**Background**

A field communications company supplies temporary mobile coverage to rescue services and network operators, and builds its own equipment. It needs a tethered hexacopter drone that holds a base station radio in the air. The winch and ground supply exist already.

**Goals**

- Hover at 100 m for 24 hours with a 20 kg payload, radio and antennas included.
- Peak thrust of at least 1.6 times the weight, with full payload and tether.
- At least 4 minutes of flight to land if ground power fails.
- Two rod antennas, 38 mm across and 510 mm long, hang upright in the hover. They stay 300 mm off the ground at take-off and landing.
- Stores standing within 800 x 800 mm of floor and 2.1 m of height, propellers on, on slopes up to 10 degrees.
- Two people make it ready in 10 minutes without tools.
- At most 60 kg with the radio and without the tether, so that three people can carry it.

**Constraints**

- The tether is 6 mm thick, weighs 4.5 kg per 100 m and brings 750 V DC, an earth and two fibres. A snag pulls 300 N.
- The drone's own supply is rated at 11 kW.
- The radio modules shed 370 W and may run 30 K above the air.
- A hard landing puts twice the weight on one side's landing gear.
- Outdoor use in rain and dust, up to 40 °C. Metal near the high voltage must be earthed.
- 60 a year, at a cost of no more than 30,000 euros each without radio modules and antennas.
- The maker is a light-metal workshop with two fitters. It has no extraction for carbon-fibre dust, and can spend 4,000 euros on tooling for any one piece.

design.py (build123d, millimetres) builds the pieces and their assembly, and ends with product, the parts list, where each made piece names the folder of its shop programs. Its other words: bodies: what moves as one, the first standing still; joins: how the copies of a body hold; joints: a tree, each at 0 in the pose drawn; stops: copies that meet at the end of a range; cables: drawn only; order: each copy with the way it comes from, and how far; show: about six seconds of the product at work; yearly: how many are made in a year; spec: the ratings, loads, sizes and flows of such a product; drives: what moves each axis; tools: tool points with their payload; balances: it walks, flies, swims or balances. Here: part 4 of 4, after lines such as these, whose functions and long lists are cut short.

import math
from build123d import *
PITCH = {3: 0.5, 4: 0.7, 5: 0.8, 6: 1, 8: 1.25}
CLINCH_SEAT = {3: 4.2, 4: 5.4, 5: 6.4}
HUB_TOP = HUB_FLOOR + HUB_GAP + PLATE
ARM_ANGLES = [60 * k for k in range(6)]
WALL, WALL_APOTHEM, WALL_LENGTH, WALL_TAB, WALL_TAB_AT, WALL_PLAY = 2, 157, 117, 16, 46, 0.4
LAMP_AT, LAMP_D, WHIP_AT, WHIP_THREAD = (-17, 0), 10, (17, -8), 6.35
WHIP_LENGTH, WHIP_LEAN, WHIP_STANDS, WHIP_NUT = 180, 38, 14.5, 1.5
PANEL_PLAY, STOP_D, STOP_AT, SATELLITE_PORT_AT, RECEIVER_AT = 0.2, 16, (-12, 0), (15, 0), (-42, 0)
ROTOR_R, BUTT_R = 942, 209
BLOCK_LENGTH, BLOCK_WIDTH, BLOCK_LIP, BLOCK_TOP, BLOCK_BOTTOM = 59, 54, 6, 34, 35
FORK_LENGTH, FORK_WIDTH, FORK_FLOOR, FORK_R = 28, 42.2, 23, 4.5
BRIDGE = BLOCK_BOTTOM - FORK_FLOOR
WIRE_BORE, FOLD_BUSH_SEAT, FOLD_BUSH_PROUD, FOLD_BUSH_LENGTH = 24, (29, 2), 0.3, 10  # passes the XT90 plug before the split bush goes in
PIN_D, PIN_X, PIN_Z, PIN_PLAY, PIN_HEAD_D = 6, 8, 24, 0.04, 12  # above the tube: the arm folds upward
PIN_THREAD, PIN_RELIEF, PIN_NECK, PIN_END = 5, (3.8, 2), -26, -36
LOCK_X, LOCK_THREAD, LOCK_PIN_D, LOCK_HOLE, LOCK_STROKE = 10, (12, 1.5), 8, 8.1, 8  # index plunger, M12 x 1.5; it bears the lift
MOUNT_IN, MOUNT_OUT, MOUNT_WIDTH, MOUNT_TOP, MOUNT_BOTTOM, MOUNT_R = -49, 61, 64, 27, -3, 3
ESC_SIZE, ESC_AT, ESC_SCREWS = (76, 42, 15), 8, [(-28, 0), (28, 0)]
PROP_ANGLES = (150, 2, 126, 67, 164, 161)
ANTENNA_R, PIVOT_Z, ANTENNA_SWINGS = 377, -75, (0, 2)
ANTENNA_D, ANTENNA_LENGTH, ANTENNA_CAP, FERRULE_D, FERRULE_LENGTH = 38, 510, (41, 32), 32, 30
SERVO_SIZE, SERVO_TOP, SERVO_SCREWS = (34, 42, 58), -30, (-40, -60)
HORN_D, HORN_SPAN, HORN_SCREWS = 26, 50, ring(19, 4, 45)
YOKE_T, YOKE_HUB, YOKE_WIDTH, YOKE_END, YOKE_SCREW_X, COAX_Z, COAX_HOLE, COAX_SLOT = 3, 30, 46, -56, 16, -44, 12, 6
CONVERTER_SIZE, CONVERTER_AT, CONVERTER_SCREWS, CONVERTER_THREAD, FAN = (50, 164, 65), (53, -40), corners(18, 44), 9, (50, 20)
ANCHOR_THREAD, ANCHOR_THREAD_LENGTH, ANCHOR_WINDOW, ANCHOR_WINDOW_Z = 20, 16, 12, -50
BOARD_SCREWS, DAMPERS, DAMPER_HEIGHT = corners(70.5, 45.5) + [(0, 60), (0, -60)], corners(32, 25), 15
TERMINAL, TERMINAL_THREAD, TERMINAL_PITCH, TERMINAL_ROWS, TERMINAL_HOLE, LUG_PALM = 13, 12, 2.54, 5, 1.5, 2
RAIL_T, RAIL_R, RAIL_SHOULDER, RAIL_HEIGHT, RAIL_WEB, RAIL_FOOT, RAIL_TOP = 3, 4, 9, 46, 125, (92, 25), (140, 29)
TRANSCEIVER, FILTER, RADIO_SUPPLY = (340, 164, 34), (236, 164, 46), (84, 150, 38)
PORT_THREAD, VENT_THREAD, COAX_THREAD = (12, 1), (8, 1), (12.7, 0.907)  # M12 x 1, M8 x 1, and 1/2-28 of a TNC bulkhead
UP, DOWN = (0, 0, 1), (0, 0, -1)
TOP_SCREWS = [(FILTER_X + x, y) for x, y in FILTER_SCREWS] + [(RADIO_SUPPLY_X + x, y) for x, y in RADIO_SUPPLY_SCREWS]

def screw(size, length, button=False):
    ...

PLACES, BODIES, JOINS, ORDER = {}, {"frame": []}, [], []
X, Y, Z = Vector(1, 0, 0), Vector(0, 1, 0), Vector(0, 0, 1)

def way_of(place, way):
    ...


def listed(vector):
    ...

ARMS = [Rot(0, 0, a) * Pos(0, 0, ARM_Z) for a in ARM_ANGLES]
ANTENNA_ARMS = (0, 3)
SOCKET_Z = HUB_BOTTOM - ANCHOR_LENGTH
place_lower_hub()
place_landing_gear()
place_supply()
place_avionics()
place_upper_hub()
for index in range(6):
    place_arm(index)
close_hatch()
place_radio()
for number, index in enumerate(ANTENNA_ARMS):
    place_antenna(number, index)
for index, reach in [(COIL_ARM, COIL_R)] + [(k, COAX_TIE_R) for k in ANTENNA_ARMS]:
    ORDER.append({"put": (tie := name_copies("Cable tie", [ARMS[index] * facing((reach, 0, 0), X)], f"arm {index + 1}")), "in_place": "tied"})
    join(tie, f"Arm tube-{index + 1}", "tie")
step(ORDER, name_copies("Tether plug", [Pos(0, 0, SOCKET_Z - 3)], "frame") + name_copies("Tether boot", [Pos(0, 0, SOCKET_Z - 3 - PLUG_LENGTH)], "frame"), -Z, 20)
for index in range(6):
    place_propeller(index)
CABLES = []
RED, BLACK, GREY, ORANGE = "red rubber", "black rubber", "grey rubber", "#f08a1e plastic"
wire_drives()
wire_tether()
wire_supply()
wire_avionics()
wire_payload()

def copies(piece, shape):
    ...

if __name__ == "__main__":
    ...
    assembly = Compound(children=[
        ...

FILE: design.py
        *copies("Button screw M3x10", screw(3, 10, button=True)),  # Button screw M3x10
        *copies("Button screw M4x10", screw(4, 10, button=True)),  # Button screw M4x10
        *copies("Button screw M4x30", screw(4, 30, button=True)),  # Button screw M4x30
    ])

BRIGHT, DARK, PALE, STEEL, CARBON = "aluminium", "#1d1e20 anodised", "#b4b7b9 paint", "stainless steel", "#17181a plastic"
AL, AL_SHEET, AL_STRONG, STAINLESS, PIN_STEEL = "aluminium 6061-T6", "aluminium 5052-H32", "aluminium 7075-T6", "stainless steel 303", "stainless steel 420"
LAMINATE = "G10 laminate"


def made(material, finish, *names):
    return {name: {"folder": name.lower().replace(" ", "_"), "material": material, "finish": finish} for name in names}


def bought(name, finish, material, grams, *threads):
    return {"bought": name, "finish": finish, "material": material, "grams": grams, **({"threads": list(threads)} if threads else {})}


def thread(d, start, end, male=False, pitch=None):
    return {"male": male, "d": d, "pitch": pitch or PITCH[d], "from": list(start), "to": list(end)}


def port_piece(name, grams, mount=PORT_THREAD, finish="#15171c plastic"):
    return bought(name, finish, "brass C360", grams, thread(mount[0], (0, 0, 0), (0, 0, -10), True, mount[1]))


MOTOR = "frameless outer-rotor brushless motor 74 x 38, 24 slots 28 poles, 90 rpm/V, 50 V 80 A"
SERVO = "robot servo actuator 12 V 10 N m, 540:1 with a self-locking worm, absolute encoder, RS-485, with idler"
LOCK = "index plunger M12 x 1.5 with hardened pin 8, spring-loaded, stroke 8, stainless"
TETHER_PLUG = "hybrid tether plug 1000 V 20 A with two fibres and load-bearing boot"
PIECES = {
    **made(AL, DARK, "Lower plate", "Upper plate", "Hatch", "Tip cover", "Motor base", "Motor bell", "Propeller plate", "Skid tee", "Tether anchor"),
    **made(AL_SHEET, PALE, "Front wall", "Rear wall", "Lead wall", "Plain wall", "Converter housing", "Battery box", "Battery door", "Radio rail"),
    **made(AL_STRONG, BRIGHT, "Root block", "Root sleeve"),
    **made(AL, BRIGHT, "Tip mount", "Right leg socket", "Left leg socket", "Antenna saddle", "Saddle strap", "Antenna jaw", "Yoke plate", "Standoff", "Box spacer",
           "Leg insert", "Inlet box", "Inlet lid"),
    **made(PIN_STEEL, STEEL, "Fold pin"),
    **made(STAINLESS, STEEL, "Motor shaft", "Retainer"),
    **made("aluminium A356", PALE, "Radio tub", "Radio lid"),
    **made("rubber EPDM", "grey rubber", "Radio gasket"),
    **made("foam", "black foam", "Battery cradle", "Battery pad", "Hatch gasket", "Inlet gasket"),
    **made("ASA", "#c4c9cd plastic", "Dome"),
    **made(LAMINATE, "#b5c49a plastic", "Controller tray"),
    **made("FR4", "green plastic", "Distribution board", "Inlet board"),
    "Arm tube": bought("carbon fibre tube 35 x 32, cut to 665 and drilled", CARBON, "carbon fibre", 165),
    "Leg tube": bought("carbon fibre tube 25 x 22, cut to 670 and cross-drilled", CARBON, "carbon fibre", 115),
    "Skid tube": bought("carbon fibre tube 16 x 13, cut to 600 and cross-drilled", CARBON, "carbon fibre", 64),
    "Skid ball": bought("rubber ball end cap 34 for 16 tube", BLACK, "rubber EPDM", 19),
    "Clockwise propeller": bought("carbon propeller 34 x 11.5 clockwise", CARBON, "carbon fibre", 170),
    "Counter-clockwise propeller": bought("carbon propeller 34 x 11.5 counter-clockwise", CARBON, "carbon fibre", 170),
    "Stator": bought(MOTOR, "copper", "copper", 593),
    "Magnet ring": bought(MOTOR, "steel", "steel", 331),
    "Bearing outer ring": {"bought": "BEARING 6002"},  # sealed on both sides and greased; seals and balls are left out
    "Bearing inner ring": {"bought": "BEARING 6002"},
    "Speed controller": bought("potted sensorless speed controller (ESC) 80 V 80 A, CAN, with floating motor socket", DARK, AL, 115, *[thread(3, (x, y, 0), (x, y, 7)) for x, y in ESC_SCREWS]),
    "Phase plug": bought("keyed three-pole blind-mate motor plug 90 A", "black plastic", "PA6", 9),
    "Wave spring": bought("wave spring washer 15.3 x 20, free 2.5, 100 N at 1.5", STEEL, "stainless spring steel 301", 0.5),
    "Lock body": bought(LOCK, STEEL, STAINLESS, 17, thread(LOCK_THREAD[0], (0, 0, 0), (0, 0, -BRIDGE), True, LOCK_THREAD[1])),
    "Lock plunger": bought(LOCK, STEEL, STAINLESS, 30),
    "Friction washer": bought("fibre friction washer 6.2 x 14 x 1", "#5a3428 plastic", "phenolic laminate", 0.2),
    "Spring washer": bought("conical spring washer M5, DIN 6796, free 1.55", "blackened steel", "spring steel", 0.7),
    "Servo case": bought(SERVO, "#3a2622 plastic", AL, 140, *[thread(3, (s * SERVO_SIZE[0] / 2, 0, z), (s * (SERVO_SIZE[0] / 2 - 6), 0, z)) for s in (1, -1) for z in SERVO_SCREWS]),
    "Servo output": bought(SERVO, BRIGHT, AL, 25, *[thread(3, (x, y, s * HORN_SPAN / 2), (x, y, s * SERVO_SIZE[1] / 2)) for s in (1, -1) for x, y in HORN_SCREWS]),
    "Antenna": bought("omnidirectional glass-fibre antenna 38 x 510, 50 ohm N socket", "#b9afa4 plastic", "glass fibre", 450, thread(15.9, (0, 0, FERRULE_LENGTH + 8), (0, 0, FERRULE_LENGTH), True, 1.058)),
    "Coax plug": bought("right-angle N plug 50 ohm", "nickel", "brass C360", 35, thread(15.9, (0, 0, 0), (0, 0, 8), False, 1.058)),
    "Battery": bought("smart lithium polymer battery 12S 44.4 V 10 Ah in a hard case sealed to IP67, 200 A, with fuse, protection board, thermistor, balancer, solid-state main switch "
                      "with pre-charge, and CAN", "#27406e plastic", "lithium polymer", 2350),
    "Battery plug": bought("keyed battery plug 200 A with four signal pins, sealed to IP67", "black plastic", "PA6", 25),
    "Converter": bought("potted isolated DC converter 750 V to 50 V 110 A, 97 %, current sharing, CAN and stop input, IP67, with flying leads and guarded fan", BRIGHT, AL, 1650,
                        *[thread(4, (x, y, 0), (x, y, -CONVERTER_THREAD)) for x, y in CONVERTER_SCREWS]),
    "Tether socket": bought("hybrid tether socket 1000 V 20 A with two fibres, M20 x 1, earthed shell, potted tails", DARK, AL, 30, thread(ANCHOR_THREAD, (0, 0, 0), (0, 0, 12), True, 1), thread(16, (0, 0, -3), (0, 0, -15), True, 1)),
    "Tether plug": bought(TETHER_PLUG, BRIGHT, AL, 60, thread(16, (0, 0, 0), (0, 0, -13), False, 1)),
    "Tether boot": bought(TETHER_PLUG, BLACK, "TPU", 6),
    "Fibre box": bought("fibre splitter and Ethernet media converter 12 V 4 W", DARK, AL, 260),
    "Flight controller": bought("flight controller 12 V 5 W with two supply inputs, three inertial units and barometer", "#303236 plastic", "ABS", 75),
    "Telemetry modem": bought("telemetry radio modem 5 V 1 W", "#303236 plastic", "ABS", 25),
    "Satellite antenna": bought("satellite receiver with antenna and compass 5 V, CAN", "white plastic", "ASA", 60),
    "Damper": bought("silicone gel bobbin damper 10 x 15, 0.5 N/mm, M3 male and female", GREY, "silicone", 3, thread(3, (0, 0, 0), (0, 0, -7), True), thread(3, (0, 0, DAMPER_HEIGHT), (0, 0, DAMPER_HEIGHT - 5))),
    "Lamp": bought("LED panel lamp M10 x 1, green, 5 V 0.3 W", "#5cf2a4 plastic", "PC", 4, thread(LAMP_D, (0, 0, 0), (0, 0, -12), True, 1)),
    "Stop button": bought("latching stop button M16 x 1, panel switch 24 V 1 A", "red plastic", "PA6", 15, thread(STOP_D, (0, 0, 0), (0, 0, -16), True, 1)),
    "Stop receiver": port_piece("radio stop receiver 12 V 0.5 W with relay output and built-in antenna, panel mount M12 x 1", 30),
    **{f"{place} grommet": bought(f"sealing grommet for two cores of 3 in a hole of 12, {long} long, IP67", BLACK, "rubber EPDM", 1) for place, long in (("Inlet", 3), ("Tether", 8))},
    **{f"{place} bush": bought(f"split rubber cable bush (grommet) for a hole of {hole}", BLACK, "rubber EPDM", 1)
       for place, hole in (("Anchor", ANCHOR_WINDOW), ("Fold", WIRE_BORE), ("Panel", COAX_HOLE))},
    "Arm bush": bought("split oval rubber cable bush (grommet) for a slot of 26 x 18", BLACK, "rubber EPDM", 1),
    "Whip jack": bought("SMA bulkhead jack, 1/4-36", "gold", "brass C360", 3, thread(WHIP_THREAD, (0, 0, -WALL), (0, 0, 8), True, 0.706)),
    "Whip nut": bought("panel nut 1/4-36", "gold", "brass C360", 0.3, thread(WHIP_THREAD, (0, 0, 0), (0, 0, WHIP_NUT), False, 0.706)),
    "Telemetry whip": bought("whip antenna 180 with SMA plug", "black plastic", "TPU", 20, thread(WHIP_THREAD, (0, 0, 0), (0, 0, 7), False, 0.706)),
    "XT90 socket": bought("XT90PW board socket 40 A, 90 A peak", "yellow plastic", "PA6", 8),
    "XT90 plug": bought("XT90 plug 40 A, 90 A peak", "yellow plastic", "PA6", 7),
    "XT60 socket": bought("XT60PW board socket 30 A, 60 A peak", "yellow plastic", "PA6", 4),
    "XT60 plug": bought("XT60 plug 30 A, 60 A peak", "yellow plastic", "PA6", 4),
    "Power terminal": bought("board power terminal M6, 25 pins, 250 A", "tin", "brass C360", 16, thread(6, (0, 0, TERMINAL), (0, 0, TERMINAL - TERMINAL_THREAD))),
    "Supply lug": bought("ring terminal M6 for 25 mm2, with a sleeve in its pole's colour", "tin", "copper", 10),
    "Battery lug": bought("ring terminal M6 for 25 mm2, with a sleeve in its pole's colour", "tin", "copper", 10),
    "Transceiver": bought("base station transceiver and amplifier module 28 V, 2 x 40 W", BRIGHT, AL, 3900, *[thread(4, (x, y, TRANSCEIVER[2]), (x, y, TRANSCEIVER[2] - 10)) for x, y in TOP_SCREWS]),
    "Duplex filter": bought("two-way cavity filter with blind-mate ports", "silver", AL, 2600),
    "Radio supply": bought("DC supply module 48 V to 28 V 400 W", BRIGHT, AL, 800),
    "Thermal pad": bought("soft thermal gap pad 300 x 150 x 1, 3 W/m K, adhesive on one side", "#c9a0b0 rubber", "silicone", 96),
    "Radio cooler": bought("forced-air heat sink 160 x 140 x 40, 0.1 K/W, with four sealed and guarded fans 28 V 6 W", BRIGHT, AL, 750),
    "Antenna port": port_piece("TNC bulkhead socket 1/2-28 with its plug, 50 ohm", 35, COAX_THREAD),
    "Power port": port_piece("bulkhead power socket M12 x 1 with its plug, 63 V 12 A", 35),
    "Fibre port": port_piece("bulkhead fibre socket M12 x 1 with its plug", 25),
    "Signal port": port_piece("bulkhead signal socket M12 x 1 with its plug, five poles, 60 V 4 A", 25),
    "Data port": port_piece("bulkhead data socket M12 x 1 with dust cap", 30),
    "Service port": port_piece("TNC bulkhead test socket 1/2-28 with terminating load", 50, COAX_THREAD),
    "Vent plug": port_piece("membrane vent plug M8 x 1", 4, VENT_THREAD, "#55585c plastic"),
    "Cable tie": bought("cable tie 200 x 5", "black plastic", "PA6", 1),
    "Supply grommet": bought("closed oval rubber grommet for a slot of 32 x 15, punched and slit for leads of 8.7, 8.7 and 3", BLACK, "rubber EPDM", 1),
    "Fibre grommet": bought("closed oval rubber grommet for a slot of 32 x 15, punched and slit for leads of 4, 3 and 2", BLACK, "rubber EPDM", 1),
    "Battery grommet": bought("closed oval rubber grommet for a slot of 32 x 15, 14.5 long, punched and slit for leads of 8.7, 8.7 and 3", BLACK, "rubber EPDM", 3),
    "Earth lug": bought("ring terminal M4 for 1.5 mm2, angled, earth", "tin", "copper", 1),
    "Gasket stop": bought("shim ring 5 x 10 x 1.2, DIN 988", STEEL, "stainless steel 304", 0.6),
    "Seal stop": bought("shim ring 3 x 6 x 1, DIN 988", STEEL, "stainless steel 304", 0.2),
    **{f"Serrated washer M{size}": bought(f"serrated earthing washer M{size}, DIN 6798", STEEL, "stainless steel 304", 0.2) for size in (4, 5)},
    "Earth stud": {"bought": "STUD M4x10"},
    "Block dowel": {"bought": "ISO2338 5x10"},
    "Tee pin": {"bought": "ISO2338 3x30"},
    "Pin key": {"bought": "ISO2338 3x8"},
    "Clock pin": {"bought": "ISO2338 4x8"},
    "Board post": {"bought": "STANDOFF M3x12"},
    "Inlet post": {"bought": "STANDOFF M3x10"},
    "Lock nut M4": {"bought": "ISO10511 M4"},
    "Lock nut M5": {"bought": "ISO7040 M5"},
    "Panel nut M10": {"bought": "ISO4035 M10x1"},
    "Panel nut M12": {"bought": "ISO4035 M12x1"},
    "Panel nut M16": {"bought": "ISO4035 M16x1"},
    "Dome nut M8": bought("self-locking dome nut M8 with nylon insert, DIN 986", "blackened steel", "steel", 10, thread(8, (0, 0, 0), (0, 0, 9.6))),
    "Washer M8": {"bought": "ISO7089 M8", "finish": "blackened steel"},
    **{f"Clinch nut M{size}": {"bought": f"CLINCH M{size}"} for size in CLINCH_SEAT},
    **{name: {"bought": "ISO4762 " + name.split()[-1], "finish": STEEL} for name in PLACES if name.startswith("Screw")},
    **{name: {"bought": "ISO7380 " + name.split()[-1], "finish": STEEL} for name in PLACES if name.startswith("Button screw")},
}
PIECES["Fold pin"]["threads"] = [thread(PIN_THREAD, (0, 0, PIN_END), (0, 0, PIN_NECK - PIN_RELIEF[1]), True)]

PIECES["Root block"]["threads"] = [thread(LOCK_THREAD[0], (LOCK_X, 0, -BLOCK_BOTTOM), (LOCK_X, 0, -FORK_FLOOR), pitch=LOCK_THREAD[1])]


def point_on(k, x, z):
    return listed((ARMS[k] * Pos(x, 0, z)).position)


# The arms fold up round the radio while the aircraft stands on its skids, with propellers and antennas laid along them
FOLD_RANGE, STOW = 90, 90
JOINTS, STOPS, DRIVES = [], [], []
for index in range(6):
    n, carries_antenna = index + 1, index in ANTENNA_ARMS
    first = {f"lock {n}": LOCK_STROKE, f"rotor {n}": (ARM_ANGLES[index] - PROP_ANGLES[index]) % 180}
    if carries_antenna:
        first[f"antenna {index // 3 + 1}"] = STOW - ANTENNA_SWINGS[index // 3]
    JOINTS += [
        {"name": f"lock {n}", "type": "slide", "on": "frame", "moves": f"lock {n}", "at": point_on(index, BUTT_R + LOCK_X, -BLOCK_BOTTOM), "axis": DOWN,
         "range": [0, LOCK_STROKE]},
        {"name": f"fold {n}", "type": "hinge", "on": "frame", "moves": f"arm {n}", "at": point_on(index, BUTT_R + PIN_X, PIN_Z), "axis": listed(way_of(ARMS[index], -Y)),
         "range": [0, FOLD_RANGE], "after": first, "holds_by": [f"Lock plunger-{n}", f"Root sleeve-{n}"]},
        {"name": f"rotor {n}", "type": "hinge", "on": f"arm {n}", "moves": f"rotor {n}", "at": point_on(index, ROTOR_R, MOUNT_TOP), "axis": UP}]
    STOPS += [{"joint": f"fold {n}", "at": end, "between": [f"Root sleeve-{n}", f"Root block-{n}"]} for end in (0, FOLD_RANGE)]
    DRIVES.append({"joint": f"rotor {n}", "by": [f"Stator-{n}", f"Magnet ring-{n}"], "rated": 5, "peak": 8.3, "speed": 3260 * 6, "brake": False})
for number, index in enumerate(ANTENNA_ARMS, 1):
    JOINTS.append({"name": f"antenna {number}", "type": "hinge", "on": f"arm {index + 1}", "moves": f"antenna {number}", "at": point_on(index, ANTENNA_R, PIVOT_Z),
                   "axis": listed(way_of(ARMS[index], -Y)), "range": [-ANTENNA_SWINGS[number - 1], STOW - ANTENNA_SWINGS[number - 1]],
                   "holds_by": [f"Servo case-{number}", f"Servo output-{number}"]})
    DRIVES.append({"joint": f"antenna {number}", "by": [f"Servo case-{number}", f"Servo output-{number}"], "rated": 2.1, "peak": 4.5, "speed": 90, "brake": False})


def spin(turns, antennas):
    return {**{f"rotor {k + 1}": 360 * turns * (1 if k % 2 else -1) for k in range(6)}, **{f"antenna {n}": max(antennas - swing, 0) for n, swing in enumerate(ANTENNA_SWINGS, 1)}}


product = {
    "name": "Tethered hexacopter with base station",
    "yearly": 60,
    "pieces": PIECES,
    "bodies": BODIES,
    "joins": JOINS,
    "joints": JOINTS,
    "stops": STOPS,
    "drives": DRIVES,
    "tools": [{"on": "Upper plate-1", "at": [0, 0, HUB_TOP + RAIL_HEIGHT], "payload_kg": 20}],
    "balances": True,
    # 750 V, 12 A in hover and 15 A at most: tether > tether socket > sealed inlet box (20 A fuse, varistor, filter capacitor, bleeder) > both
    #   converters, by 1.5 mm2 pairs. The tether's earth goes to a stud of its own in the lower plate, to which anchor, inlet box, converters
    #   and housing are bonded.
    # 50 V, 220 A, of which the hover takes 175 A with the rated payload and 100 m of tether (158 A with the radio alone):
    #   both converters > 25 mm2 pairs > bolted terminals > distribution board. Both batteries float on that bus, each by a 200 A
    #   plug and a 25 mm2 pair: they add the rest of the peak (190 A each without the tether), take up the rotors' braking energy, and land the
    #   aircraft if the tether fails. They report cells, current and heat on CAN; the converters lower their voltage to charge them at 20 A.
    # 50 V, 27.5 A in that hover (2450 rpm), 33 A hot and high against the winch, and 67 A peak (3260 rpm) each: distribution board (80 A fuse) >
    #   XT90 > 4 mm2 pair in the arm > speed controller > phase plug (80 A peak) > stator. Without the tether the flight controller holds the
    #   bus to 380 A. The rotors have no brake and no encoder. CAN runs from the flight controller through each arm.
    # 50 V, 9.5 A: distribution board (12 A fuse) > XT60 > both power ports > radio supply (28 V) > cooler's fans, and transceiver > filter >
    #   antenna ports > coax > antennas. The cooler (10 W/K) and the case (5 W/K) shed the radio's 370 W at 25 K over the air.
    # 12 V, 4 x 1.67 A: converter modules on the distribution board, each with its own fuse. Two feed the flight controller's two inputs, and
    #   one each of them the fibre box and the stop receiver; one feeds each servo (with its encoder, on RS-485, limited to 1.6 A).
    # 5 V, 0.5 A: flight controller > modem, lamp and both satellite receivers. Each converter feeds its own fan.
    # Stop: two lines run from the board to both batteries' main switches and both converters, past the flight controller, and either takes
    #   all power off the bus. The stop button, which is the main switch, closes one. The stop receiver closes the other on the pilot's
    #   guarded switch that ends a flight; that holds until the button is pressed and let out again. The emergency stop on the ground only
    #   halts the winch and opens and discharges the 750 V, and the aircraft then lands on its batteries. A broken line stops nothing
    #   in flight. The batteries are plugged in dead, and pre-charge the bus when the button is let out.
    # Fibre: tether socket > fibre box > Ethernet to the flight controller, and the orange lead to the transceiver.
    "cables": CABLES,
    "order": ORDER,
    "show": [{"light": True, "seconds": 0.3}, {"move": spin(1, STOW), "seconds": 1.5}, {"move": spin(5, STOW), "seconds": 1.2, "steady": True},
             {"move": spin(11, 0), "seconds": 1.8, "steady": True}, {"move": spin(16, 0), "seconds": 1.4, "steady": True}],
    "spec": {
        "grams": 42000,
        "volts": 750,
        "watts": 11000,  # what both converters give; the hover takes 9 kW from the tether
        "loads": [{"on": "Tether anchor-1", "newtons": 300, "way": DOWN, "at": [0, 0, SOCKET_Z]},
                  *[{"on": f"Tip mount-{k + 1}", "newtons": 172, "way": UP, "at": point_on(k, ROTOR_R, MOUNT_TOP)} for k in (0, 1)]],
    },
}
